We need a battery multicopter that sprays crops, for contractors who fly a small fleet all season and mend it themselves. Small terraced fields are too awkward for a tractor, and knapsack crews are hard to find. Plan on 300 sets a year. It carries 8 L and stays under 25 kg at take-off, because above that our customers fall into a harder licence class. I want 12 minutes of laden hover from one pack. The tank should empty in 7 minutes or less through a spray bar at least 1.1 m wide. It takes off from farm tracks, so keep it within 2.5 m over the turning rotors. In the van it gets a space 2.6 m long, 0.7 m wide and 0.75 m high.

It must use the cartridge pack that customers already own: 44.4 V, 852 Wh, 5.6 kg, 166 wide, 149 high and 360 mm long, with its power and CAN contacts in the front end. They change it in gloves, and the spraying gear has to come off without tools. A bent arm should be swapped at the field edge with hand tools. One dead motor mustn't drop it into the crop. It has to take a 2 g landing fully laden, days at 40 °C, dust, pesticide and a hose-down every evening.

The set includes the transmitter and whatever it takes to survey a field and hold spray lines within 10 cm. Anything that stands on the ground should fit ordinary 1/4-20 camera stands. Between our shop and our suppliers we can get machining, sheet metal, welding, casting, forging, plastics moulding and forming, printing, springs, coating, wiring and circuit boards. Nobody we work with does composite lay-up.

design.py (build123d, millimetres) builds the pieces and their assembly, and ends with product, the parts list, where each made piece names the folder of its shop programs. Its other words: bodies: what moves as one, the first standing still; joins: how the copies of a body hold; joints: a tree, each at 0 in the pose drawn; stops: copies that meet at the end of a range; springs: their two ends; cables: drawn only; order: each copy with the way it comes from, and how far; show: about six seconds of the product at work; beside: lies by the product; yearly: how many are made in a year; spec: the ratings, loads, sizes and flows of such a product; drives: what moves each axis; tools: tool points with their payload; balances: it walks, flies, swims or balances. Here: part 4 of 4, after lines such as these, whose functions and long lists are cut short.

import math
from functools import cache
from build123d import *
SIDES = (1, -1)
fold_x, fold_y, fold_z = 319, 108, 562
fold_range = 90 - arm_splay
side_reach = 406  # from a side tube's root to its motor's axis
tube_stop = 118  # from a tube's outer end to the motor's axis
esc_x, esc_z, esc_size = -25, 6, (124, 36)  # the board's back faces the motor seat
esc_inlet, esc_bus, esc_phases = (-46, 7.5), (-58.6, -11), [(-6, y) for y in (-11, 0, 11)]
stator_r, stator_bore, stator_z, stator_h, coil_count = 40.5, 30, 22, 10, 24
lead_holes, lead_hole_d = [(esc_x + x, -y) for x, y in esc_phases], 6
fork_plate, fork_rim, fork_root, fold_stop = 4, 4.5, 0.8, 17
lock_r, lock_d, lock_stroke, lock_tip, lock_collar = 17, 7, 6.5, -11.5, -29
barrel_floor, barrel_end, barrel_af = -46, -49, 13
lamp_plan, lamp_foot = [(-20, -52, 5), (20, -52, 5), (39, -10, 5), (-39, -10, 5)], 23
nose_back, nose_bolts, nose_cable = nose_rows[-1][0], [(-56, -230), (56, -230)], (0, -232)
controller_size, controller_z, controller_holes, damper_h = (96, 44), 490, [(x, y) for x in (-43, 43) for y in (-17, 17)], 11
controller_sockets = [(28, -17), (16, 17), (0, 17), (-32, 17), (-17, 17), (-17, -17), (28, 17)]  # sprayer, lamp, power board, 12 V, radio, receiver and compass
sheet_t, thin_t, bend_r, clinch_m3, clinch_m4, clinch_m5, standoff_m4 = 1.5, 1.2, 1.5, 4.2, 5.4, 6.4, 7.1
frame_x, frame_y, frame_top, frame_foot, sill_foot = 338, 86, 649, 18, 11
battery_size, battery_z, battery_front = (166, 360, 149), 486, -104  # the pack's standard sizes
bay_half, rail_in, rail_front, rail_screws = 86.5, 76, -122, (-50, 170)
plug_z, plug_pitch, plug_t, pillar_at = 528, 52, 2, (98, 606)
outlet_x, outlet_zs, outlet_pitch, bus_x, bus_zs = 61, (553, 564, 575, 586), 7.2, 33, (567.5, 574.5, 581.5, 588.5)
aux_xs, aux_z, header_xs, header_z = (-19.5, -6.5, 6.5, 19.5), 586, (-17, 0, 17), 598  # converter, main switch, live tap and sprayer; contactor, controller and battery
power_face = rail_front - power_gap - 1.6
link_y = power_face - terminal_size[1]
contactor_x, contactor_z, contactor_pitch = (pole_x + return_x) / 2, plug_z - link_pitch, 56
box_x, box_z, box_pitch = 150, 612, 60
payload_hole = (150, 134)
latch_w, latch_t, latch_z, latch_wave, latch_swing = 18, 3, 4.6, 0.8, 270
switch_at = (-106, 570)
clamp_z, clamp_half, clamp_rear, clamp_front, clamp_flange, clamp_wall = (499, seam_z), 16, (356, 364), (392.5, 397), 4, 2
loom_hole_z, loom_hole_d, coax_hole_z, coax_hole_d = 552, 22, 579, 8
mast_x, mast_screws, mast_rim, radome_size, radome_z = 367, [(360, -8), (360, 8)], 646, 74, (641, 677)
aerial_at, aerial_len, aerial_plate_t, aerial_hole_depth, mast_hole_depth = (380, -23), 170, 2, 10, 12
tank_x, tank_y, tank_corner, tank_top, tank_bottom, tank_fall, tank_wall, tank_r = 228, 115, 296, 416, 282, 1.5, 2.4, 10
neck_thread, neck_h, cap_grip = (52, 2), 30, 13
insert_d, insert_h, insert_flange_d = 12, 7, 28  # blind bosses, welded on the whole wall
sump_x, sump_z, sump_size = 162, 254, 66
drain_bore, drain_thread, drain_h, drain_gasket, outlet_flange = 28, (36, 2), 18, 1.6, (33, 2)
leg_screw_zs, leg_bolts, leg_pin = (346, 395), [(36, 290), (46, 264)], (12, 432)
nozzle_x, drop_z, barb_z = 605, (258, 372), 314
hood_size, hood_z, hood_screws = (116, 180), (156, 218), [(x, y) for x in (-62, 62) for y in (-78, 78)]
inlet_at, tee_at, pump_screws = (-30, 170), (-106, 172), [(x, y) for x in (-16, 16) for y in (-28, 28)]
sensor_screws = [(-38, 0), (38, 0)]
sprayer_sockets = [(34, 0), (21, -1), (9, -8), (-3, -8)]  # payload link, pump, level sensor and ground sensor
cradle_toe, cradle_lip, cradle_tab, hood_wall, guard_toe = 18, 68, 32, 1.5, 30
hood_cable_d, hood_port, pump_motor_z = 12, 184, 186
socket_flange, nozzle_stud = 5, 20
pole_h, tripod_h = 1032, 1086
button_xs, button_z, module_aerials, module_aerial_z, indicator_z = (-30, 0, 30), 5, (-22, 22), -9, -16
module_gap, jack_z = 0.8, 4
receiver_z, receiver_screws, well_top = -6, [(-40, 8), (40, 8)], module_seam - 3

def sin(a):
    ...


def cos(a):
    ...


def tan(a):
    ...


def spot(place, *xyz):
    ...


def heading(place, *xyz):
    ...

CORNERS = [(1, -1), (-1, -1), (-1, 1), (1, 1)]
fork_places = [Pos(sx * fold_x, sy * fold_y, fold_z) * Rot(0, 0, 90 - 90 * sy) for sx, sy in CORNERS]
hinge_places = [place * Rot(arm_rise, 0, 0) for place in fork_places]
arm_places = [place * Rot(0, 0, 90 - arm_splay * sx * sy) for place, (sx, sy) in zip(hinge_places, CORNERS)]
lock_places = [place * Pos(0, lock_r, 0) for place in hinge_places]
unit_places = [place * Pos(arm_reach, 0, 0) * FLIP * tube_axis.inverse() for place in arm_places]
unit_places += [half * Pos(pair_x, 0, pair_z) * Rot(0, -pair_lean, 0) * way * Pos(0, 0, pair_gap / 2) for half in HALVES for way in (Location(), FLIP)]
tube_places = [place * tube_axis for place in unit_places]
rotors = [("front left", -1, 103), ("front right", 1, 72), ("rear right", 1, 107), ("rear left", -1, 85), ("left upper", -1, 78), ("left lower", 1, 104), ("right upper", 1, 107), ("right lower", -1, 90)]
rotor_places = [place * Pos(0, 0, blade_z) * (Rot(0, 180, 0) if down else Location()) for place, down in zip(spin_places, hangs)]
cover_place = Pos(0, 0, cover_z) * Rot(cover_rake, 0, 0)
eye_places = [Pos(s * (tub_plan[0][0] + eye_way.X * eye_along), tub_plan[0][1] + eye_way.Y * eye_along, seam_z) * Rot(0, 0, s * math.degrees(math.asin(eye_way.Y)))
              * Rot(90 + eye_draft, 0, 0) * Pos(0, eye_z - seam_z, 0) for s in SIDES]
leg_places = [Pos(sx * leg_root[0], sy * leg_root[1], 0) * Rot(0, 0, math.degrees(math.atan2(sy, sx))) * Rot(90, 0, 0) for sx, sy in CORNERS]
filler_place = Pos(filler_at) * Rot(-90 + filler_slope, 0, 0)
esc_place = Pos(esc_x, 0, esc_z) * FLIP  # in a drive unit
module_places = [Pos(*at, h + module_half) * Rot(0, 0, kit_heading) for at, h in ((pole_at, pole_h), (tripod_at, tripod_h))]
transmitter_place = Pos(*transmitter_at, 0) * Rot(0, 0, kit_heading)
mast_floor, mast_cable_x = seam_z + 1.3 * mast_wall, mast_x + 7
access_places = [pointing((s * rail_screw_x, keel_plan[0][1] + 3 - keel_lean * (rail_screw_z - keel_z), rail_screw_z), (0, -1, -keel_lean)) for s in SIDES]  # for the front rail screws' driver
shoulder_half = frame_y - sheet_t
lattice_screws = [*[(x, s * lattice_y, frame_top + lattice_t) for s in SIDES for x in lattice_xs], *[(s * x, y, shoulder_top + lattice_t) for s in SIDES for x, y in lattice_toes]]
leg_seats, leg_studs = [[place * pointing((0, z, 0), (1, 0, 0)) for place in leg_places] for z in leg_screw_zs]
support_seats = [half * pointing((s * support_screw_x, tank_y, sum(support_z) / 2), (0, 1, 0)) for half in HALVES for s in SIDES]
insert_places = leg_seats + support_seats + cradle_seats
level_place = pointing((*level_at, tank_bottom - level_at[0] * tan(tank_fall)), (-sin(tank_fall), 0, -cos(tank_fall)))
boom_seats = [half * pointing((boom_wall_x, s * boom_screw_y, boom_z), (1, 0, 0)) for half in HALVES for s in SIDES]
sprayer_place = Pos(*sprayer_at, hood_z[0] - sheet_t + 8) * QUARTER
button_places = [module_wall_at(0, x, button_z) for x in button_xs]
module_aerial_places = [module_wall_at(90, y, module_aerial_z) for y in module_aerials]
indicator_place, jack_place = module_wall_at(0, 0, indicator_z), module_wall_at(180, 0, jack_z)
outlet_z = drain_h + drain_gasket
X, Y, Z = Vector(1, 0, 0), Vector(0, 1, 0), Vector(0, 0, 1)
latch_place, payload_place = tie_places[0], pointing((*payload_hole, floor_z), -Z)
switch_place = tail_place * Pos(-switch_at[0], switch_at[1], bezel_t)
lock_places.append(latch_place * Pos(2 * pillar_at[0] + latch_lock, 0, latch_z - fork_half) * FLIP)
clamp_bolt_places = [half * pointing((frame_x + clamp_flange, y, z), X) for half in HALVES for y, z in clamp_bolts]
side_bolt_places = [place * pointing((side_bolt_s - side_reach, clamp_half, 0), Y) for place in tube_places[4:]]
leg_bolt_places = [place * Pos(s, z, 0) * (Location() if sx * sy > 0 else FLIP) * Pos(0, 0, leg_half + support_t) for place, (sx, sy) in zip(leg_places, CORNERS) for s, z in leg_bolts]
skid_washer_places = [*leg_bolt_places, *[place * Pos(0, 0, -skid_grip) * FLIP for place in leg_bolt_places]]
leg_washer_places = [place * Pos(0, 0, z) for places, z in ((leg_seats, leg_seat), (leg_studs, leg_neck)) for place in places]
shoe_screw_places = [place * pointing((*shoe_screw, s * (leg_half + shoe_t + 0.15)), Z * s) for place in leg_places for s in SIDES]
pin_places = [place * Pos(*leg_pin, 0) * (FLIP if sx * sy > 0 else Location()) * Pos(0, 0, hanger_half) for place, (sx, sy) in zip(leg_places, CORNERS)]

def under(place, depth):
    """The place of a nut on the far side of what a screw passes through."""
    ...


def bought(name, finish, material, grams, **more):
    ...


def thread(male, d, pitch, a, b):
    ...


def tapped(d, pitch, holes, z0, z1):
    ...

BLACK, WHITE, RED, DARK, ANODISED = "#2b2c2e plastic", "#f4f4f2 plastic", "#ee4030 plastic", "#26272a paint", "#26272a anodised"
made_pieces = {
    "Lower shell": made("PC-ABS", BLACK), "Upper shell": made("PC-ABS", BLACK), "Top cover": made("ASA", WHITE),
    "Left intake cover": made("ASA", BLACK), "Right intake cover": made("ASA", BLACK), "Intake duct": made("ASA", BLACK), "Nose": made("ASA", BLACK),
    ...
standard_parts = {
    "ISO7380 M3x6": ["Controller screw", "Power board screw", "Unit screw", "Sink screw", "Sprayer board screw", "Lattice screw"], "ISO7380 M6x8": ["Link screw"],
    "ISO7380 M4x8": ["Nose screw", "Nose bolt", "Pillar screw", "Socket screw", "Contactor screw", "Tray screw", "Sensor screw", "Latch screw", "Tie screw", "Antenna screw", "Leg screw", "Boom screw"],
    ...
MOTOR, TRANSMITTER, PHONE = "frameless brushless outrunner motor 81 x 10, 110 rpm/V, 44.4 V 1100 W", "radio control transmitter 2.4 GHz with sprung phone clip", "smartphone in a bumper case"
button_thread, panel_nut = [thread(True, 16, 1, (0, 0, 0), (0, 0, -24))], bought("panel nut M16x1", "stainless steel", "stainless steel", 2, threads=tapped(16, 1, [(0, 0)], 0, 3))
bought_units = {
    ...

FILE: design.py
    "Sprayer pin": bought("ball-lock pin 6 x 35 with push button", BLACK, "stainless steel", 14),
    "Tank boss": bought("spin-weld surface boss 28 with stainless insert M4", WHITE, "HDPE", 2.8, threads=tapped(4, 0.7, [(0, 0)], insert_h, 0)),
    "Tank cap": bought("vented tank cap M52x2 with seal", WHITE, "PP", 18, threads=tapped(*neck_thread, [(0, 0)], neck_h - cap_grip, neck_h + 1.5)),
    "Strainer": bought("filler strainer 43 mm, 50 mesh, with sealing rim", WHITE, "PP", 8),
    "Outlet": bought("flanged hose tail 8 mm for a union nut M36", BLACK, "PP", 3), "Drain gasket": bought("flat gasket 28 x 33 x 2", "black rubber", "rubber FKM", 0.9),
    "Drain cap": bought("ribbed union nut M36x2", WHITE, "PP", 11, threads=tapped(*drain_thread, [(0, 0)], 6, outlet_z + outlet_flange[1])),
    "Level sensor": bought("capacitive through-wall liquid sensor 12 V in a spin-weld holder", BLACK, "HDPE", 8),
    "Pump": bought("brushless diaphragm pump with driver, speed input, tacho and 12 mm push-in ports, 12 V 30 W, 2 L/min 4 bar", "#6b6d70 plastic", "PA6", 150, threads=tapped(4, 0.7, pump_screws, hood_z[1] - hood_wall, hood_z[1] - 11)),
    "Pump inlet": bought("plug-in hose tail 12 to 8 mm", BLACK, "PP", 4), "Tee": bought("plug-in tee 12 to 2 x 6 mm", "#b9bcc0 plastic", "PP", 7),
    "Hose tail": bought("solvent-weld hose tail 6 mm", "#b9bcc0 plastic", "PVC", 2),
    "Suction hose": bought("PVC hose 8 x 12", "#aaa2c8 plastic", "soft PVC rubber", 11, tube=12), "Delivery hose": bought("PVC hose 6 x 9", WHITE, "soft PVC rubber", 26, tube=9),
    "Hose clip": bought("ear clip 9, stainless", "stainless steel", "stainless steel", 1, flexible=True), "Suction clip": bought("ear clip 12, stainless", "stainless steel", "stainless steel", 1, flexible=True),
    "Nozzle": bought("spray nozzle with anti-drip valve, filter, sealing ring and bayonet cap, 0.67 L/min", BLACK, "PP", 38, threads=[thread(True, 10, 1.5, (0, 0, 0), (0, 0, nozzle_stud))]),
    "Ground sensor": bought("radar ground distance sensor 12 V 2 W", BLACK, "PC", 110, threads=tapped(4, 0.7, sensor_screws, 0, -9)),
    "Module insert": bought("heat-set insert 1/4-20 UNC", "brass", "brass", 1.4, threads=tapped(6.35, 1.27, [(0, 0)], 0, 9)),
    "Module receiver": bought("RTK receiver with patch antenna, 920 MHz radio and charger, 7.2 V 2 W", "green plastic", "FR4", 110),
    "Module battery": bought("lithium battery 7.2 V 25 Wh with protection and thermistor", "#2f5fb0 plastic", "PVC", 100),
    "Module button": bought("sealed push switch 16 mm, momentary", "stainless steel", "stainless steel", 14, threads=button_thread), "Button nut": panel_nut,
    "Module gasket": bought("self-adhesive EPDM foam strip 2 x 1.2", "#b83226 plastic", "foam", 0.3),
    "Charging jack": bought("sealed DC jack 12 V 3 A with cap, M8 neck", BLACK, "PA6", 4, threads=[thread(True, 8, 1.25, (0, 0, 0), (0, 0, -10))]),
    "Indicator": bought("self-adhesive LED indicator strip", WHITE, "PC", 2),
    "Module antenna": bought("right-angle whip antenna 920 MHz with M8 stud", BLACK, "TPU", 16, threads=[thread(True, 8, 1.25, (0, 0, 0), (0, 0, -9))]),
    "Pole": bought("monopod with three feet and ball head", DARK, "aluminium", 750, threads=[thread(True, 6.35, 1.27, (0, 0, pole_h), (0, 0, pole_h + 6))]),
    "Tripod": bought("camera tripod with pan head", DARK, "aluminium", 1300, threads=[thread(True, 6.35, 1.27, (0, 0, tripod_h), (0, 0, tripod_h + 6))]),
    "Transmitter": bought(TRANSMITTER, "#3a3c40 plastic", "ABS", 950), "Display": bought(TRANSMITTER, "#b4bdb0 plastic", "PC", 5), "Stop button": bought(TRANSMITTER, "#e8642c plastic", "ABS", 2),
    "Phone clip": bought(TRANSMITTER, BLACK, "ABS", 25), "Phone": bought(PHONE, WHITE, "PC", 170), "Phone screen": bought(PHONE, "#404246 plastic", "glass", 10),
}
pieces = {**{name: {"folder": name.lower().replace(" ", "_"), **piece} for name, piece in made_pieces.items()},
          **{name: {"bought": size, "finish": "stainless steel"} for size, names in standard_parts.items() for name in names}, **bought_units}


def one(name, k=0):
    return f"{name}-{k + 1}"


def some(name, count, k=0):
    """The k-th set of count copies."""
    return [one(name, k * count + n) for n in range(count)]


def blades(k):
    """A rotor and its two edges."""
    hand = rotors[k][1]
    word, n = "Anticlockwise" if hand > 0 else "Clockwise", [r[1] for r in rotors[:k]].count(hand)
    return [one(f"{word} rotor", n), *some(f"{word} edge", 2, n)]


def fixed_parts(k):
    counts = {"Motor housing": 1, "Neck cover": 1, "Neck seal": 1, "Neck screw": 4, "Cross bolt": 1, "Cross nut": 1, "Speed controller": 1, "Thermal pad": 1, "Board screw": 1, "Sink screw": 2,
              "Motor seat": 1, "Motor sleeve": 4, "Motor screw": 4, "Stator": 1, "Lead grommet": 3, "Bearing outer": 2, "Bearing spacer": 1, "Circlip": 1}
    return [copy for name, count in counts.items() for copy in some(name, count, k)]


def turning_parts(k):
    counts = {"Bell": 1, "Magnet ring": 1, "Motor shaft": 1, "Bearing inner": 2, "Inner spacer": 1, "Preload washer": 1, "Shaft clip": 1, "Rotor dowel": 1, "Hub plate": 1, "Hub screw": 2}
    return [*[copy for name, count in counts.items() for copy in some(name, count, k)], *blades(k)]


UNITS, FOLDS = range(8), range(4)
corner = [name for name, _, _ in rotors]
carrier = [f"{corner[k]} arm" if k in FOLDS else "airframe" for k in UNITS]
tube = [one("Folding tube", k) if k in FOLDS else one("Side tube", k - 4) for k in UNITS]
bodies = {"airframe": ["Lower shell-1"], "battery": ["Battery-1"], "latch": ["Battery latch-1", "Latch washer-1", "Lock barrel-5", "Lock spring-5"], "latch pin": ["Lock pin-5", "Lock knob-5"],
          **{carrier[k]: [one("Knuckle", k), one("Knuckle pin", k), *some("Fold bush", 2, k), *some("Lock bush", 2, k), tube[k], *fixed_parts(k)] for k in FOLDS},
          **{f"{corner[k]} pin": [one("Lock pin", k), one("Lock knob", k)] for k in FOLDS},
          **{f"{corner[k]} propeller": turning_parts(k) for k in UNITS}}

parked = [76 * (k == 0) - rotors[k][2] for k in FOLDS]
unlocked = {"battery lock": lock_stroke}
joints = [{"name": "battery latch", "type": "hinge", "on": "airframe", "moves": "latch", "at": latch_place.position, "axis": Y, "range": [0, latch_swing], "after": unlocked, "holds_by": ["Lock pin-5", "Tail frame-1"]},
          {"name": "battery lock", "type": "slide", "on": "latch", "moves": "latch pin", "at": lock_places[4].position, "axis": Y, "range": [0, lock_stroke]},
          {"name": "battery change", "type": "slide", "on": "airframe", "moves": "battery", "at": [0, 0, battery_z], "axis": Y, "range": [0, battery_size[1]], "comes_out": True,
           "after": {**unlocked, "battery latch": latch_swing}}]
stops = [{"joint": "battery latch", "at": at, "between": ["Battery latch-1", stop]} for at, stop in ((0, "Tie rod-2"), (latch_swing, "Tail frame-1"))]
stops += [{"joint": "battery lock", "at": at, "between": ["Lock pin-5", stop]} for at, stop in ((0, "Tail frame-1"), (lock_stroke, "Lock barrel-5"))]
stops += [{"joint": "battery change", "at": 0, "between": ["Battery-1", "Battery socket-1"]}]
for k, (sx, sy) in enumerate(CORNERS):
    lock, fold, up = f"{corner[k]} lock", f"{corner[k]} fold", heading(hinge_places[k], 0, 0, 1)
    joints += [{"name": lock, "type": "slide", "on": "airframe", "moves": f"{corner[k]} pin", "at": lock_places[k].position, "axis": -up, "range": [0, lock_stroke]},
               {"name": fold, "type": "hinge", "on": "airframe", "moves": carrier[k], "at": hinge_places[k].position, "axis": up * (-sx * sy), "range": [0, fold_range],
                "after": {lock: lock_stroke, f"{corner[k]} rotor": parked[k]}, "holds_by": [one("Lock pin", k), one("Lock bush", 2 * k)]}]
    stops += [{"joint": fold, "at": at, "between": [one("Knuckle", k), one("Fold fork", k)]} for at in (0, fold_range)]
    stops += [{"joint": lock, "at": at, "between": [one("Lock pin", k), stop]} for at, stop in ((0, one("Lock bush", 2 * k)), (lock_stroke, one("Lock barrel", k)))]
joints += [{"name": f"{corner[k]} rotor", "type": "hinge", "on": carrier[k], "moves": f"{corner[k]} propeller", "at": rotor_places[k].position, "axis": heading(rotor_places[k], 0, 0, 1)} for k in UNITS]

# Every machine screw, lock barrel and lock knob in tapped metal gets a medium thread locker. The lead, floor, fork, loom and coax grommets, each motor seat's rim and each tube's bed are sealed with the neck's sealant.
# The tubes' retaining compound lets go at 200 C, so one tube can be changed alone. Each rotor is balanced to 10 g mm with its guards on.
joins = [["Upper shell-1", "Lower shell-1", "glue"], ["Cover gasket-1", "Upper shell-1", "glue"], ["Status lamp-1", "Top cover-1", "glue"], ["Tail frame-1", "Lower shell-1", "glue"],
         *[[duct, "Lower shell-1", "glue"] for duct in some("Intake duct", 2)], *[[nut, "Nose plate-1", "press"] for nut in some("Nose nut", 4)],
         *[[nut, one("Bulkhead", k), "press"] for k in range(2) for nut in (*some("Cover nut", 2, k), *some("Lattice nut", 4, k), *some("Hanger nut", 4, k))], *[[nut, "Plug plate-1", "press"] for nut in some("Standoff", 4)],
         ["Floor grommet-1", "Lower shell-1", "press"], ["Hood grommet-1", "Pump hood-1", "press"], *[[boss, "Tank-1", "weld"] for boss in some("Tank boss", len(insert_places))], *[[nut, "Pump tray-1", "press"] for nut in some("Tray nut", 4)],
         ["Filler neck-1", "Tank-1", "weld"], ["Drain neck-1", "Tank-1", "weld"], ["Level sensor-1", "Tank-1", "weld"], ["Pump inlet-1", "Pump-1", "press"], ["Tee-1", "Pump-1", "press"],
         ["Suction hose-1", "Outlet-1", "press"], ["Suction hose-1", "Pump inlet-1", "press"], *[[clip, "Suction hose-1", "crimp"] for clip in some("Suction clip", 2)],
         *[[nut, "Pump tray-1", "press"] for nut in some("Tray standoff", 2)], *[[f"{side} vent filter-1", "Top cover-1", "glue"] for side in ("Left", "Right")], ["Phone clip-1", "Phone-1", "clamp"],
         *[["Weight tape-1", part, "glue"] for part in ("Flight controller-1", "Damper weight-1")], *[[nut, "Tank frame-1", "press"] for name in ("Leg standoff", "Boom standoff", "Apron nut") for nut in some(name, 4)]]
for k in range(2):
    joins += [[one("Bulkhead", k), "Lower shell-1", "glue"], *[[shell, one("Shoulder", k), "glue"] for shell in ("Upper shell-1", "Lower shell-1")],
              *[[one(f"{side} hull seal", k), "Lower shell-1", "glue"] for side in ("Left", "Right")], [one("Duct filter", k), one("Intake duct", k), "glue"], [one("Keel plug", k), "Lower shell-1", "snap"], [one("Edging", k), "Bulkhead-2", "press"], [one("Main terminal", k), "Power board-1", "solder"],
              *[[one(f"{place} grommet", k), one("Shoulder", k), "press"] for place in ("Loom", "Coax")],
              *[[nut, one("Shoulder", k), "press"] for nut in some("Clamp nut", 4, k)],
              [one("Clamp grommet", k), one("Side clamp", k), "press"], [one("Boom plug", k), one("Boom", k), "press"],
              [one("Boom clamp", k), one("Boom", k), "clamp"], [one("Nozzle holder", k), one("Boom", k), "clamp"], [one("Drop pipe", k), one("Nozzle holder", k), "glue"],
              [one("Hose tail", k), one("Drop pipe", k), "glue"], [one("Delivery hose", k), "Tee-1", "press"], [one("Delivery hose", k), one("Hose tail", k), "press"],
              *[[clip, one("Delivery hose", k), "crimp"] for clip in some("Hose clip", 2, k)],
              [one("Module insert", k), one("Module case", k), "press"], *[[one(part, k), one("Module case", k), "glue"] for part in ("Module battery", "Indicator", "Module gasket")]]
for k in FOLDS:
    joins += [[tube[k], one("Knuckle", k), "glue"], [one("Knuckle pin", k), one("Knuckle", k), "glue"], *[[bush, one("Knuckle", k), "press"] for name in ("Fold bush", "Lock bush") for bush in some(name, 2, k)],
              [tube[k + 4], one("Side clamp", k // 2), "glue"], [one("Tube grommet", k), tube[k + 4], "press"], [one("Fork grommet", k), one("Fold fork", k), "press"], [one("Sprayer pin", k), one("Hanger", CORNERS[k][0] < 0), "snap"],
              [one("Skid cover", k), one("Main skid", k), "weld"]]
for k in UNITS:
    joins += [[one("Stator", k), one("Motor seat", k), "glue"], [one("Magnet ring", k), one("Bell", k), "glue"], [one("Motor shaft", k), one("Bell", k), "press"],
              *[[grommet, one("Motor seat", k), "press"] for grommet in some("Lead grommet", 3, k)], [one("Rotor dowel", k), one("Bell", k), "press"],
              [one("Thermal pad", k), one("Motor seat", k), "glue"], [one("Neck seal", k), one("Motor housing", k), "glue"],
              [one("Circlip", k), one("Motor seat", k), "snap"], [one("Shaft clip", k), one("Motor shaft", k), "snap"], *[[edge, blades(k)[0], "glue"] for edge in blades(k)[1:]]]


def put(copies, way=None, travel=40):
    step = {"put": [copies] if isinstance(copies, str) else copies}
    return step if way is None else {**step, "from": Vector(way), "travel": travel}


def each(name, places, travel=45, first=0):
    """One step for each screw or nut, along its own axis."""
    return [put(one(name, first + n), heading(place, 0, 0, 1), travel) for n, place in enumerate(places)]


def group(name, steps, way, travel):
    return [{"group": name, "steps": steps}, put("@" + name, way, travel)]


def arm_steps(k):
    """A drive unit on its tube. The phase leads are soldered on the motor, with the board's face open; the loom is drawn through the tube before its pins go in, and plugged in before the neck is closed."""
    up, out, at = heading(unit_places[k], 0, 0, 1), heading(tube_places[k], 1, 0, 0), lambda name: one(name, k)
    lower, upper = zip(some("Bearing outer", 2, k), some("Bearing inner", 2, k))
    bell = [put(at("Bell")), put(at("Magnet ring"), -up, 15), put(at("Motor shaft"), up, 45), put(at("Rotor dowel"), up, 10)]
    motor = [put(at("Motor seat")), put(some("Lead grommet", 3, k), up), put(list(lower), up), put(at("Bearing spacer"), up), put(at("Inner spacer"), up), put(list(upper), up), put(at("Circlip"), up, 10), put(at("Stator"), up),
             *group(f"bell {k + 1}", bell, up, 45), put(at("Preload washer"), -up, 10), put(at("Shaft clip"), -up, 10), put(at("Thermal pad"), -up, 10), put(at("Speed controller"), -up, 15), put(some("Sink screw", 2, k), -up, 15)]
    steps = [put(at("Motor housing")), *group(f"motor {k + 1}", motor, up, 30), put(some("Motor sleeve", 4, k), -up), put(some("Motor screw", 4, k), -up), put(at("Board screw"), up), put(tube[k], -out, 60),
             {"put": [at("Neck seal")], "in_place": "poured"}, put(at("Neck cover"), up, 50), put(some("Neck screw", 4, k), up), put(at("Cross bolt"), up, 50), put(at("Cross nut"), -up, 15)]
    if k not in FOLDS:
        return [*steps, put(one("Tube grommet", k - 4), -out, 15)]
    pivot = heading(arm_places[k], 0, 0, 1)
    knuckle = [put(at("Knuckle")), put(some("Lock bush", 2, k), -pivot, 15), *[put(bush, pivot * s, 15) for bush, s in zip(some("Fold bush", 2, k), SIDES)]]
    return [*steps, *group(f"knuckle {k + 1}", knuckle, -out, 45), put(at("Knuckle pin"), pivot)]


def leg_steps(k):
    side = heading(leg_places[k], 0, 0, 1)
    steps = [put(one("Main skid", k)), put(one("Skid cover", k), side, 10), put(one("Shoe", k), -Z, 25), *each("Shoe screw", shoe_screw_places[2 * k:2 * k + 2], 20, 2 * k)]
    return group(f"leg {k + 1}", steps, heading(leg_seats[k], 0, 0, 1), 40)


def tie_steps(k, out):
    steps = [put(one("Side tie", k)), put(one("Brace", k), out, 20), put(one("Brace screw", k), out, 20), put(one("Brace washer", k), -out, 15), put(one("Brace nut", k), -out, 15)]
    return group(f"tie {k + 1}", steps, out, 40)


def lock_steps(k):
    up = heading(lock_places[k], 0, 0, 1)
    return group(f"lock {k + 1}", [put(one("Lock barrel", k)), put(one("Lock spring", k), up), put(one("Lock pin", k), up, 50), put(one("Lock knob", k), -up, 15)], -up, 25)


def fold_steps(k):
    """An arm goes on, and comes off, with its fork."""
    up, out = heading(hinge_places[k], 0, 0, 1), heading(fork_places[k], 0, 1, 0)
    hinge = [*arm_steps(k), put(one("Fold fork", k), -heading(hinge_places[k], 0, 1, 0), 60), put(one("Pivot pin", k), up, 60), put(one("Pivot washer", k), -up, 15), put(one("Pivot nut", k), -up, 15)]
    return [*group(f"arm {k + 1}", hinge, out, 100), put(some("Fork bolt", 4, k), out, 70), put(one("Fork grommet", k), -out, 12), *lock_steps(k)]


def rotor_steps(k):
    up, (core, *edges) = heading(unit_places[k], 0, 0, 1), blades(k)
    bonded = [put(core), *[put(edge, heading(rotor_places[k], 0, s * rotors[k][1], 0), 25) for edge, s in zip(edges, SIDES)]]
    return [*group(f"rotor {k + 1}", bonded, up, 20), put(one("Hub plate", k), up, 15), put(some("Hub screw", 2, k), up, 25)]


def boom_steps(k, out):
    side = Z.cross(out)
    drop = [put(one("Nozzle holder", k)), put(one("Drop pipe", k), -Z, 55), put(one("Hose tail", k), -out, 15), put(one("Nozzle", k), -Z, 20)]
    return [put(one("Boom socket", k), Z, 20), put(some("Hook washer", 2, k), Z, 10), put(some("Hook screw", 2, k), Z, 15), put(some("Boom screw", 2, k), out),
            put(one("Boom", k), out), put(one("Boom bolt", k), Z), put(one("Boom nut", k), -Z, 15),
            put(one("Boom clamp", k), out, 280), *group(f"drop {k + 1}", drop, out, 50),
            put(some("Pinch screw", 2, k), -side), put(some("Pinch nut", 2, k), side, 15), put(one("Boom plug", k), out, 15)]


def module_steps(k):
    place = module_places[k]
    front, right, back = [heading(place * seat, 0, 0, 1) for seat in (indicator_place, module_aerial_places[0], jack_place)]
    steps = [put(one("Module case", k)), put(one("Module insert", k), -Z, 15), put(one("Module battery", k), Z, 60), put(some("Module button", 3, k), front),
             *[{"put": [nut], "path": [front * -24, Z * 50]} for nut in some("Button nut", 3, k)], put(one("Indicator", k), front, 10), put(some("Module antenna", 2, k), right, 20),
             *[{"put": [nut], "path": [right * -8, Z * 50]} for nut in some("Antenna nut", 2, k)], put(one("Charging jack", k), back, 15), {"put": [one("Jack nut", k)], "path": [back * -9, Z * 50]},
             put(one("Module receiver", k), Z), put(some("Receiver screw", 2, k), Z), put(one("Module gasket", k), Z), put(one("Module lid", k), Z), put(some("Module screw", 4, k), -Z, 70)]
    return [put(("Pole-1", "Tripod-1")[k], Z, 30), *group(f"module {k + 1}", steps, Z, 20)]


def loose_in(*copies):
    """Soft hoses are led into place, with their ear clips strung on them."""
    return [{"put": [copy], "in_place": "threaded"} for copy in copies]


frame = [put("Shoulder-1"), put(some("Clamp nut", 4), -X, 15), *group("rear bulkhead", [put("Bulkhead-1"), put([*some("Cover nut", 2), *some("Lattice nut", 4)], -Z, 8), put(some("Hanger nut", 4), Z, 8), put(["Radio-1", "Satellite receiver-1"], -Y), put(some("Unit screw", 4, 1), Y),
                                                     put(some("Tie rod", 2), Y), put(some("Tie screw", 2), -Y)], Y, 40), *group("right shoulder", [put("Shoulder-2"), put(some("Clamp nut", 4, 1), X, 15)], -Y, 40),
         *group("front bulkhead", [put("Bulkhead-2"), put([*some("Cover nut", 2, 1), *some("Lattice nut", 4, 1)], -Z, 8), put(some("Hanger nut", 4, 1), Z, 8), put(["Converter-1", "Sprayer converter-1"], Y), put(some("Unit screw", 4), -Y),
                                   put(some("Edging", 2), -Y), put(some("Pillar", 2), -Y), put(some("Pillar screw", 2), Y)], -Y, 40),
         put(["Loom grommet-1", "Coax grommet-1"], -X), put(["Loom grommet-2", "Coax grommet-2"], X),
         *[step for k, out in enumerate((X, -X)) for step in group(f"clamp {k + 1}", [put(one("Side clamp", k)), put(one("Clamp grommet", k), -out)], out, 40)],
         *each("Clamp bolt", clamp_bolt_places)]

nose = [put("Nose plate-1"), put(some("Nose nut", 2), Y, 8), put(some("Nose nut", 2, 1), -Z, 8), put(some("Damper", 4), -Y),
        *group("controller", [put("Flight controller-1"), put("Weight tape-1", Y, 10), put("Damper weight-1", Y, 10)], -Y, 40), put(some("Controller screw", 4), -Y), put("Nose-1", -Y, 50), put(some("Nose screw", 2), -Y)]
power = [put("Plug plate-1"), put(some("Standoff", 4), Y, 15), put("Battery socket-1", Y), put(some("Socket screw", 2), -Y), put("Contactor-1", -Y), put(some("Contactor screw", 2), Y),
         *group("power board", [put("Power board-1"), put(some("Main terminal", 2), -Y)], -Y, 40), put(some("Power board screw", 4), -Y), put([*some("Short link", 2), "Long link-1"], -Y), put(some("Link screw", 6), -Y)]
tail = [put("Tail frame-1"), put("Main switch-1", Y), put("Switch nut-1", -Y)]
pump = [put("Pump hood-1"), put("Hood grommet-1", Y, 10), put("Pump-1", -Z, 70), put(some("Pump bracket", 2), Z), put(some("Pump screw", 4), Z), put("Pump inlet-1", X, 60), put("Tee-1", -Y, 60),
        *group("tray", [put("Pump tray-1"), put(some("Tray nut", 4), -Z, 8), put(some("Tray standoff", 2), -Z, 15), put("Ground sensor-1", -Z), put(some("Sensor screw", 2), Z),
                        put("Sprayer controller-1", Z), put(some("Sprayer board screw", 2), Z)], -Z, 30), put(some("Tray screw", 4), Z, 20)]
filler_way = heading(filler_place, 0, 0, 1)
yoke = [put("Tank frame-1"), *each("Leg standoff", [under(place, 0) for place in leg_studs], 25), put(some("Boom standoff", 4), -Z, 10), *each("Apron nut", [under(place, 0) for place in boom_seats], 8)]
sprayer = [put("Tank-1"), *each("Tank boss", insert_places, 20), put("Filler neck-1", filler_way), put("Level sensor-1", heading(level_place, 0, 0, 1)), put("Strainer-1", filler_way, 50), put("Tank cap-1", filler_way),
           *[put(part, -Z) for part in ("Drain neck-1", "Drain gasket-1", "Outlet-1", "Drain cap-1")], *group("tank frame", yoke, Z, 40),
           *group("pump", pump, -Z, 90), put(some("Bracket screw", 4), -Z, 70),
           *[step for k in FOLDS for step in leg_steps(k)], *each("Leg sleeve", leg_seats), *each("Leg washer", leg_washer_places, 10), *each("Skid screw", leg_seats), *each("Leg screw", leg_studs),
           put("Support skid-1", Y), put("Support skid-2", -Y), *tie_steps(0, X), *tie_steps(1, -X), put("Hose guard-1", -Y),
           *each("Support washer", support_seats[:3], 10), *each("Support screw", support_seats), *each("Skid sleeve", leg_bolt_places, 40), *each("Skid washer", skid_washer_places, 10), *each("Skid bolt", leg_bolt_places, 50),
           *each("Skid nut", [under(place, 0) for place in leg_bolt_places], 15), *boom_steps(0, X), *boom_steps(1, -X),
           *loose_in("Suction hose-1", *some("Delivery hose", 2), *some("Suction clip", 2), *some("Hose clip", 4))]
ducts = [step for k, way in enumerate(heading(place, 0, 0, 1) for place in eye_places) for step in group(f"duct {k + 1}", [put(one("Intake duct", k)), put(one("Duct filter", k), -way, 10)], way, 45)]
order = [put("Lower shell-1"), *ducts, *group("nose", nose, -Y, 80), put(some("Nose bolt", 2), Z, 90), put("Floor grommet-1", Z, 90),
         put("Payload socket-1", -Z, 20), put("Payload nut-1", Z, 90), *group("frame", frame, Z, 180),
         *[{"put": [bead], "in_place": "poured"} for side in ("Left", "Right") for bead in some(f"{side} hull seal", 2)],
         *[{"put": [f"{side} battery rail-1"], "path": [Z * 10, Y * 400]} for side in ("Left", "Right")], put(some("Keel screw", 4), -Z),
         *group("power", power, Z, 180), put(some("Rail screw", 2), -Y, 20), *each("Keel plug", access_places, 5), put(some("Pillar screw", 2, 1), -Y, 15),
         put(some("Hanger", 2), -Z), put(some("Hanger sleeve", 8), -Z, 110), put(some("Hanger bolt", 8), -Z, 110),
         *[step for k in range(4, 8) for step in group(f"arm {k + 1}", arm_steps(k), heading(tube_places[k], 1, 0, 0), 60)],
         *each("Root bolt", side_bolt_places, 50), *each("Root nut", [under(place, 0) for place in side_bolt_places], 15),
         *[step for k in FOLDS for step in fold_steps(k)],
         *[step for k in range(2) for step in group(f"antenna {k + 1}", [put(one("Antenna plate", k)), put(one("Radio antenna", k), -Z, 15), put(one("Rod nut", k), Z, 15)], -Z, 20)], put(some("Antenna screw", 4), -Z, 15),
         put("Lattice-1", Z, 60), put(some("Lattice screw", len(lattice_screws)), Z, 70), put("Upper shell-1", Z, 80), *group("tail", tail, Y, 40), put(some("Rail screw", 2, 1), Y),
         put(some("Mast", 2), Z), put(some("Mast screw", 4), Z, 60), put(some("Satellite antenna", 2), Z), put(some("Radome", 2), Z), put(some("Radome screw", 4), -Z, 25),
         put("Battery-1", Y, 380), put("Battery latch-1", Y), put("Latch spring-1", Y), put(some("Tie washer", 2), Y), put(some("Latch screw", 2), Y), put("Latch washer-1", Y), *lock_steps(4),
         put("Cover gasket-1", Z), *group("cover", [put("Top cover-1"), put(["Status lamp-1", "Left vent filter-1", "Right vent filter-1"], -heading(cover_place, 0, 0, 1))], Z, 60),
         put(["Left intake cover-1", "Right intake cover-1"], Z), put(some("Cover screw", 4), Z),
         *group("sprayer", sprayer, -Z, 40), *each("Sprayer pin", pin_places, 50), put("Payload plug-1", -Z, 15),
         *[step for k in UNITS for step in rotor_steps(k)],
         *module_steps(0), *module_steps(1), put(["Transmitter-1", "Display-1", "Stop button-1", "Phone clip-1"], Z), put(["Phone-1", "Phone screen-1"], heading(transmitter_place, 0, -1, 0))]


def cable(d, finish, *corners):
    """A cable through corners, each a point or (body, point), bent round each of them."""
    stations = [(c[0], Vector(c[1])) if isinstance(c, tuple) and isinstance(c[0], str) else ("airframe", Vector(c)) for c in corners]
    legs = [b - a for (_, a), (_, b) in zip(stations, stations[1:])]
    through = [[*stations[0], legs[0].normalized()]]
    for (body, at), before, after in zip(stations[1:], legs, legs[1:]):
        reach = min(max(3.6 * d * tan(before.get_angle(after) / 2), 3), 0.48 * before.length, 0.48 * after.length)
        through += [[body, at - before.normalized() * reach, before.normalized()], [body, at + after.normalized() * reach, after.normalized()]]
    return {"d": d, "finish": finish, "through": [*through, [*stations[-1], legs[-1].normalized()]]}


strands = [(3.6, "red rubber", -1.9), (3.6, "black rubber", 1.9), (2.4, "grey rubber", 4.9)]  # two cores of 2.5 mm2 and the CAN pair, each with its place across the loom
loom_aside = 6.2  # from a tube's axis, past the bolts and the pivot pin


def loom(k, n):
    """One strand of a loom, from the power board to a speed controller. The cores end in an XT60 plug and the pair in a JST GH plug, at both ends."""
    d, finish, shift = strands[n]
    sx, on = CORNERS[k][0] if k in FOLDS else SIDES[k // 6], lambda place, *p: (carrier[k], spot(place, *p))
    lane = (3 if CORNERS[k][1] < 0 else 0) if k in FOLDS else 2 - k % 2
    x, z, aside = sx * (124 + 18 * lane), outlet_zs[lane] - 2 * lane - 2 + shift, loom_aside - 0.6 * (n == 2)
    pin = (sx * bus_x, bus_zs[lane]) if n == 2 else (sx * (outlet_x + math.copysign(outlet_pitch / 2, shift)), outlet_zs[lane])
    start = [(pin[0], power_face - 1, pin[1]), (pin[0], power_face - 46 + 2 * lane, pin[1] + shift * (n < 2)), (sx * 96, power_face - 46 + 2 * lane, z), (x, power_face - 46 + 9 * lane, z)]
    if k in FOLDS:
        y, side = CORNERS[k][1] * 46, -sx * CORNERS[k][1]
        root = [(x, y, z), (sx * (fold_x + aside), y, fold_z + shift), spot(fork_places[k], -side * aside, -fold_stop - 3, shift), on(arm_places[k], 18, side * aside, shift), on(arm_places[k], 80, side * aside, shift)]
    elif k % 2:
        y, mouth = sx * (shift - 1.2), spot(tube_places[k], -side_reach, 0, -6)
        root = [(x, y, z), (sx * 290, y, loom_hole_z - 6), (sx * (frame_x + 3), y, loom_hole_z - 6), (mouth.X - sx * 4, y, mouth.Z), on(tube_places[k], 45 - side_reach, 1.2 - shift, -6)]
    else:
        y = sx * (shift - 1.2)
        root = [(x, y, z), (sx * 290, y, loom_hole_z + 4), (sx * frame_x, y, loom_hole_z + 4), on(tube_places[k], 2 - side_reach, shift - 1.2, -6), on(tube_places[k], 45 - side_reach, shift - 1.2, -6)]
    socket = (*esc_bus, 3.6) if n == 2 else (-esc_size[0] / 2, esc_inlet[1] - math.copysign(outlet_pitch / 2, shift), 5.6)
    end = [on(tube_places[k], along, -aside, shift) for along in (-tube_stop - 90, -tube_stop)]
    return cable(d, finish, *start, *root, *end, on(unit_places[k] * esc_place, socket[0] - 12, *socket[1:]), on(unit_places[k] * esc_place, *socket))


def phase_lead(k, at):
    return cable(3.4, "#c8641e rubber", *[(carrier[k], spot(unit_places[k], *at, z)) for z in (esc_z - 1, stator_z - 2)])


def to_controller(n, finish, *way):
    """The n-th of the seven leads that go down through the grommet in the floor to the flight controller's sockets."""
    r, (across, up) = 3 * (n < 6), controller_sockets[n]
    x, y = nose_cable[0] + r * cos(60 * n), nose_cable[1] + r * sin(60 * n)
    return cable(2.4, finish, *way, (x, y, 548), (x, y, 513), (across, nose_back - 36 - 3 * n, controller_z + up), (across, nose_back - damper_h - 2, controller_z + up))


def forward(x, z):
    """From the middle bay through the front bulkhead's window."""
    return (x, -30, z + 12), (x, -104, z), (x * 0.6, -190, z)


def off_board(x, z, reach):
    """Straight out of a socket on the power board."""
    return (x, power_face - 1, z), (x, power_face - reach, z)


def to_sprayer_board(n, d, *way):
    return cable(d, "black rubber", *way, *[spot(sprayer_place, *sprayer_sockets[n], z) for z in (26 + 3 * n, 2)])


# Supply rails and what hangs on them:
#   44.4 V, 74 A in laden hover and 200 A peak: battery, socket, contactor with pre-charge and fuse, and the power board's two 250 A terminals, joined by copper links.
#   44.4 V, 3 A: the live tap ahead of the contactor, a fuse and the main switch feed the converter and the contactor's control. The flight controller closes the contactor, and a latch on the power board
#     keeps it closed through a reset; the controller's stop output or the main switch drops all drives and the sprayer.
#   44.4 V, 25 A peak each: eight looms, each behind its own 30 A fuse, to the speed controllers, and three phase leads from each to its stator. No brakes or encoders.
#   44.4 V, 2 A: a fuse of its own feeds the sprayer converter. Its 12 V, limited to 3.5 A, go through the payload socket to the sprayer controller, which switches and meters the pump and reads both sensors.
#   12 V, 2 A: the converter feeds only the flight controller, and through it the radio and receiver, and behind a resetting fuse the lamp and compass.
#   CAN 1, at 250 kbit/s for the length of its stubs: flight controller, eight drives, the battery's current, cells and temperature, and the compass on the left mast. CAN 2: the sprayer alone.
#   The transmitter's stop button reaches the stop output through the radio. Each satellite antenna and rod antenna has its coaxial lead.
#   7.2 V, 0.3 A in each ground module: battery, charging jack, receiver with its charger, buttons, indicator and antennas.
#   On the power board, each kind of lead at battery voltage has a connector family of its own.
box_y, contactor_face = shoulder_half - 9, link_y + 1.6
converter_ys = 14 - shoulder_half, 18 - shoulder_half
cables = [*[loom(k, n) for k in UNITS for n in range(3)], *[phase_lead(k, at) for k in UNITS for at in lead_holes],
          cable(2.4, "grey rubber", *off_board(header_xs[0], header_z, 62), (-12, power_face - 62, contactor_z - 6), (-12, contactor_face, contactor_z - 6)),
          cable(3, "red rubber", *off_board(aux_xs[2], aux_z, 34), (-4, power_face - 34, contactor_z + 4), (-4, contactor_face, contactor_z + 4)),
          cable(2.4, "grey rubber", *off_board(header_xs[2], header_z, 56), (0, power_face - 56, plug_z), (0, rail_front - 6, plug_z)),
          *[cable(4, "red rubber", *off_board(x, aux_z, 36), (s * 119, power_face - 36, 600), (s * 119, -104, 578), (s * 119, -30, 578), (s * box_x, -30, box_z), (s * box_x, y, box_z))
            for s, x, y in zip((-1, 1), aux_xs[::3], converter_ys)],
          to_controller(0, "grey rubber", spot(payload_place, -3, 0, -12), (payload_hole[0] + 3, payload_hole[1], 564), (payload_hole[0] + 3, 60, 564), (194, 30, 590), *forward(194, 556)),
          to_controller(1, "black rubber", spot(cover_place, 0, -30, lamp_foot), (0, -30, 641), (100, -30, 641), *forward(186, 564)),
          to_controller(2, "grey rubber", *off_board(header_xs[1], header_z, 70)),
          to_controller(3, "red rubber", (-box_x - 16, converter_ys[0], box_z), (-box_x - 16, -30, box_z), *forward(-192, 562)),
          to_controller(4, "grey rubber", (-box_x, box_y - 9, box_z), (-box_x, 30, box_z), *forward(-190, 548)),
          to_controller(5, "grey rubber", (box_x, box_y - 7, box_z), (box_x, 30, box_z), *forward(194, 572)),
          to_controller(6, "grey rubber", (mast_cable_x, -2, mast_rim), (mast_cable_x, -2, coax_hole_z), (290, -2, coax_hole_z), *forward(190, 548)),
          cable(3, "black rubber", spot(switch_place, 0, 0, -24), (switch_at[0], 190, switch_at[1]), (-124, 120, 570), (-124, power_face - 68, 570), *off_board(aux_xs[1], aux_z, 68)[::-1]),
          *[cable(3, "black rubber", (box_x + s * 25, box_y - 7, box_z), (box_x + s * 25, 30, box_z), *([(90, 8, 643), (-90, 8, 643)] if s < 0 else []), (s * 290, 1, coax_hole_z), (s * mast_cable_x, 1, coax_hole_z), (s * mast_cable_x, 1, mast_rim)) for s in SIDES],
          *[cable(2.5, "black rubber", (-box_x + s * 28, box_y - 9, box_z), (-box_x + s * 28, 30, box_z), *([(-90, -8, 643), (90, -8, 643)] if s > 0 else []), (s * 290, -s * 8, loom_hole_z), (s * 347, -s * 8.5, loom_hole_z),
                  (s * 347, -s * 10, clamp_z[0] - 8), (s * (aerial_at[0] - 4.5), s * (aerial_at[1] + 2), clamp_z[0] - 8)) for s in SIDES],
          cable(4, "black rubber", (box_x + 32, converter_ys[1], box_z), (box_x + 32, 0, box_z - 10), (payload_hole[0] - 3, 60, 575), (payload_hole[0] - 3, payload_hole[1], 575), spot(payload_place, 3, 0, -12)),
          to_sprayer_board(0, 5, spot(payload_place, 0, 0, 48), (*payload_hole, 440), (170, 140, 250), (-2, 140, hood_port), (-2, 76, hood_port), (-40, 80, hood_port + 12)),
          to_sprayer_board(1, 4, (-20, 12, hood_port + 2), (-36, 12, hood_port + 8)),
          to_sprayer_board(2, 3, spot(level_place, 0, 0, 8), spot(level_place, 0, 0, 50), (3, 135, hood_port), (3, 78, hood_port), (-28, 72, hood_port + 14)),
          cable(3, "black rubber", (0, 40, hood_z[0] - sheet_t), (0, 40, hood_z[0] + 6), (-25, 20, hood_z[0] + 8), (-26, 15, hood_port - 4), *[spot(sprayer_place, *sprayer_sockets[3], z) for z in (16, 2)]),
          cable(3.5, "black rubber", *[spot(transmitter_place, *p) for p in ((70, -9, 332), (120, -9, 332), (185, 20, 334), (150, 60, 330), (90, 20, 320), (100, 10, 240), (69, 0, 210))])]
for place in module_places:
    cables += [*[cable(2, finish, *[spot(place, *p) for p in ((34, y, -20), (44, y, -20), (44, y - 14, -14), (44, y - 14, receiver_z))]) for finish, y in (("red rubber", 40), ("black rubber", 36))],
               cable(2.5, "black rubber", spot(place * jack_place, 0, 0, -10), spot(place, 0, 33, jack_z), spot(place, 0, 33, receiver_z + 1.6)),
               cable(1.5, "grey rubber", spot(place * indicator_place, 0, 0, 0), spot(place, 0, -14, indicator_z), spot(place, 0, -14, receiver_z)),
               *[cable(1.5, "grey rubber", spot(place * seat, 0, 0, -24), spot(place, x, -26, button_z), spot(place, x * 0.6, -15, button_z)) for seat, x in zip(button_places, button_xs)],
               *[cable(1.5, "black rubber", spot(place * seat, 0, 0, -9), spot(place, 50, y, module_aerial_z - 3), spot(place, 36, y * 0.6, -14), spot(place, 36, y * 0.6, receiver_z)) for seat, y in zip(module_aerial_places, module_aerials)]]

turns = [hand * 1440 for _, hand, _ in rotors]
stowed = {**{f"{corner[k]} rotor": turns[k] + parked[k] for k in FOLDS}, **{f"{corner[k]} lock": lock_stroke for k in FOLDS}}
product = {
    "name": "Eight-rotor crop sprayer", "yearly": 300, "pieces": pieces, "bodies": bodies, "joins": joins, "joints": joints, "stops": stops, "order": order, "cables": cables,
    "springs": [{"copy": one("Lock spring", k), "from": [base, spot(place, 0, 0, barrel_floor)], "to": [f"{name} pin", spot(place, 0, 0, lock_collar)]}
                for k, (place, base, name) in enumerate(zip(lock_places, [*["airframe"] * 4, "latch"], [*corner[:4], "latch"]))],
    # 0.087 N m/A at 17 A lasting and 25 A for a moment. A rotor lifts 34 N at 3,000 rpm and 0.95 N m, and 69 N at 4,300 rpm and 1.9 N m
    "drives": [{"joint": f"{corner[k]} rotor", "by": [one("Stator", k), one("Magnet ring", k)], "rated": 1.5, "peak": 2.2, "speed": 25800} for k in UNITS],
    "tools": [{"on": "Tank-1", "at": [0, 0, (tank_bottom + tank_top) / 2], "payload_kg": 8}], "balances": True,
    "beside": ["Pole-1", "Tripod-1", "Transmitter-1"],
    "show": [{"move": {f"{corner[k]} rotor": turns[k] for k in UNITS}, "seconds": 3.5, "steady": True}, {"move": stowed, "seconds": 0.6},
             {"move": {f"{corner[k]} fold": fold_range for k in FOLDS[:2]}, "seconds": 1}, {"move": {"front left rotor": turns[0] - rotors[0][2]}, "seconds": 0.4},
             {"move": {f"{corner[k]} fold": fold_range for k in FOLDS[2:]}, "seconds": 1}, {"move": {f"{corner[k]} lock": 0 for k in FOLDS}, "seconds": 0.3}],
    "spec": {"grams": 23800, "volts": 44.4, "watts": 3300, "run_hours": 0.2, "mates": [["Module insert-1", "1/4-20"]],
             "flows": [{"of": "water", "bar": 0.015, "in": [sump_x, 0, sump_z - 4], "out": [s * nozzle_x, 0, drop_z[0] - 60], "bore": 3.5} for s in SIDES],
             "loads": [{"in": "Delivery hose-1", "bar": 3}, {"on": "Tank-1", "newtons": 80, "way": -Z}, *[{"on": one("Motor seat", k), "newtons": 60, "way": Z} for k in (0, 4)],
                       {"on": "Main skid-1", "newtons": 135, "way": -Z, "at": spot(leg_places[0], *leg_pin, 0)}]},  # one leg's share of a laden touchdown at 2 g
}
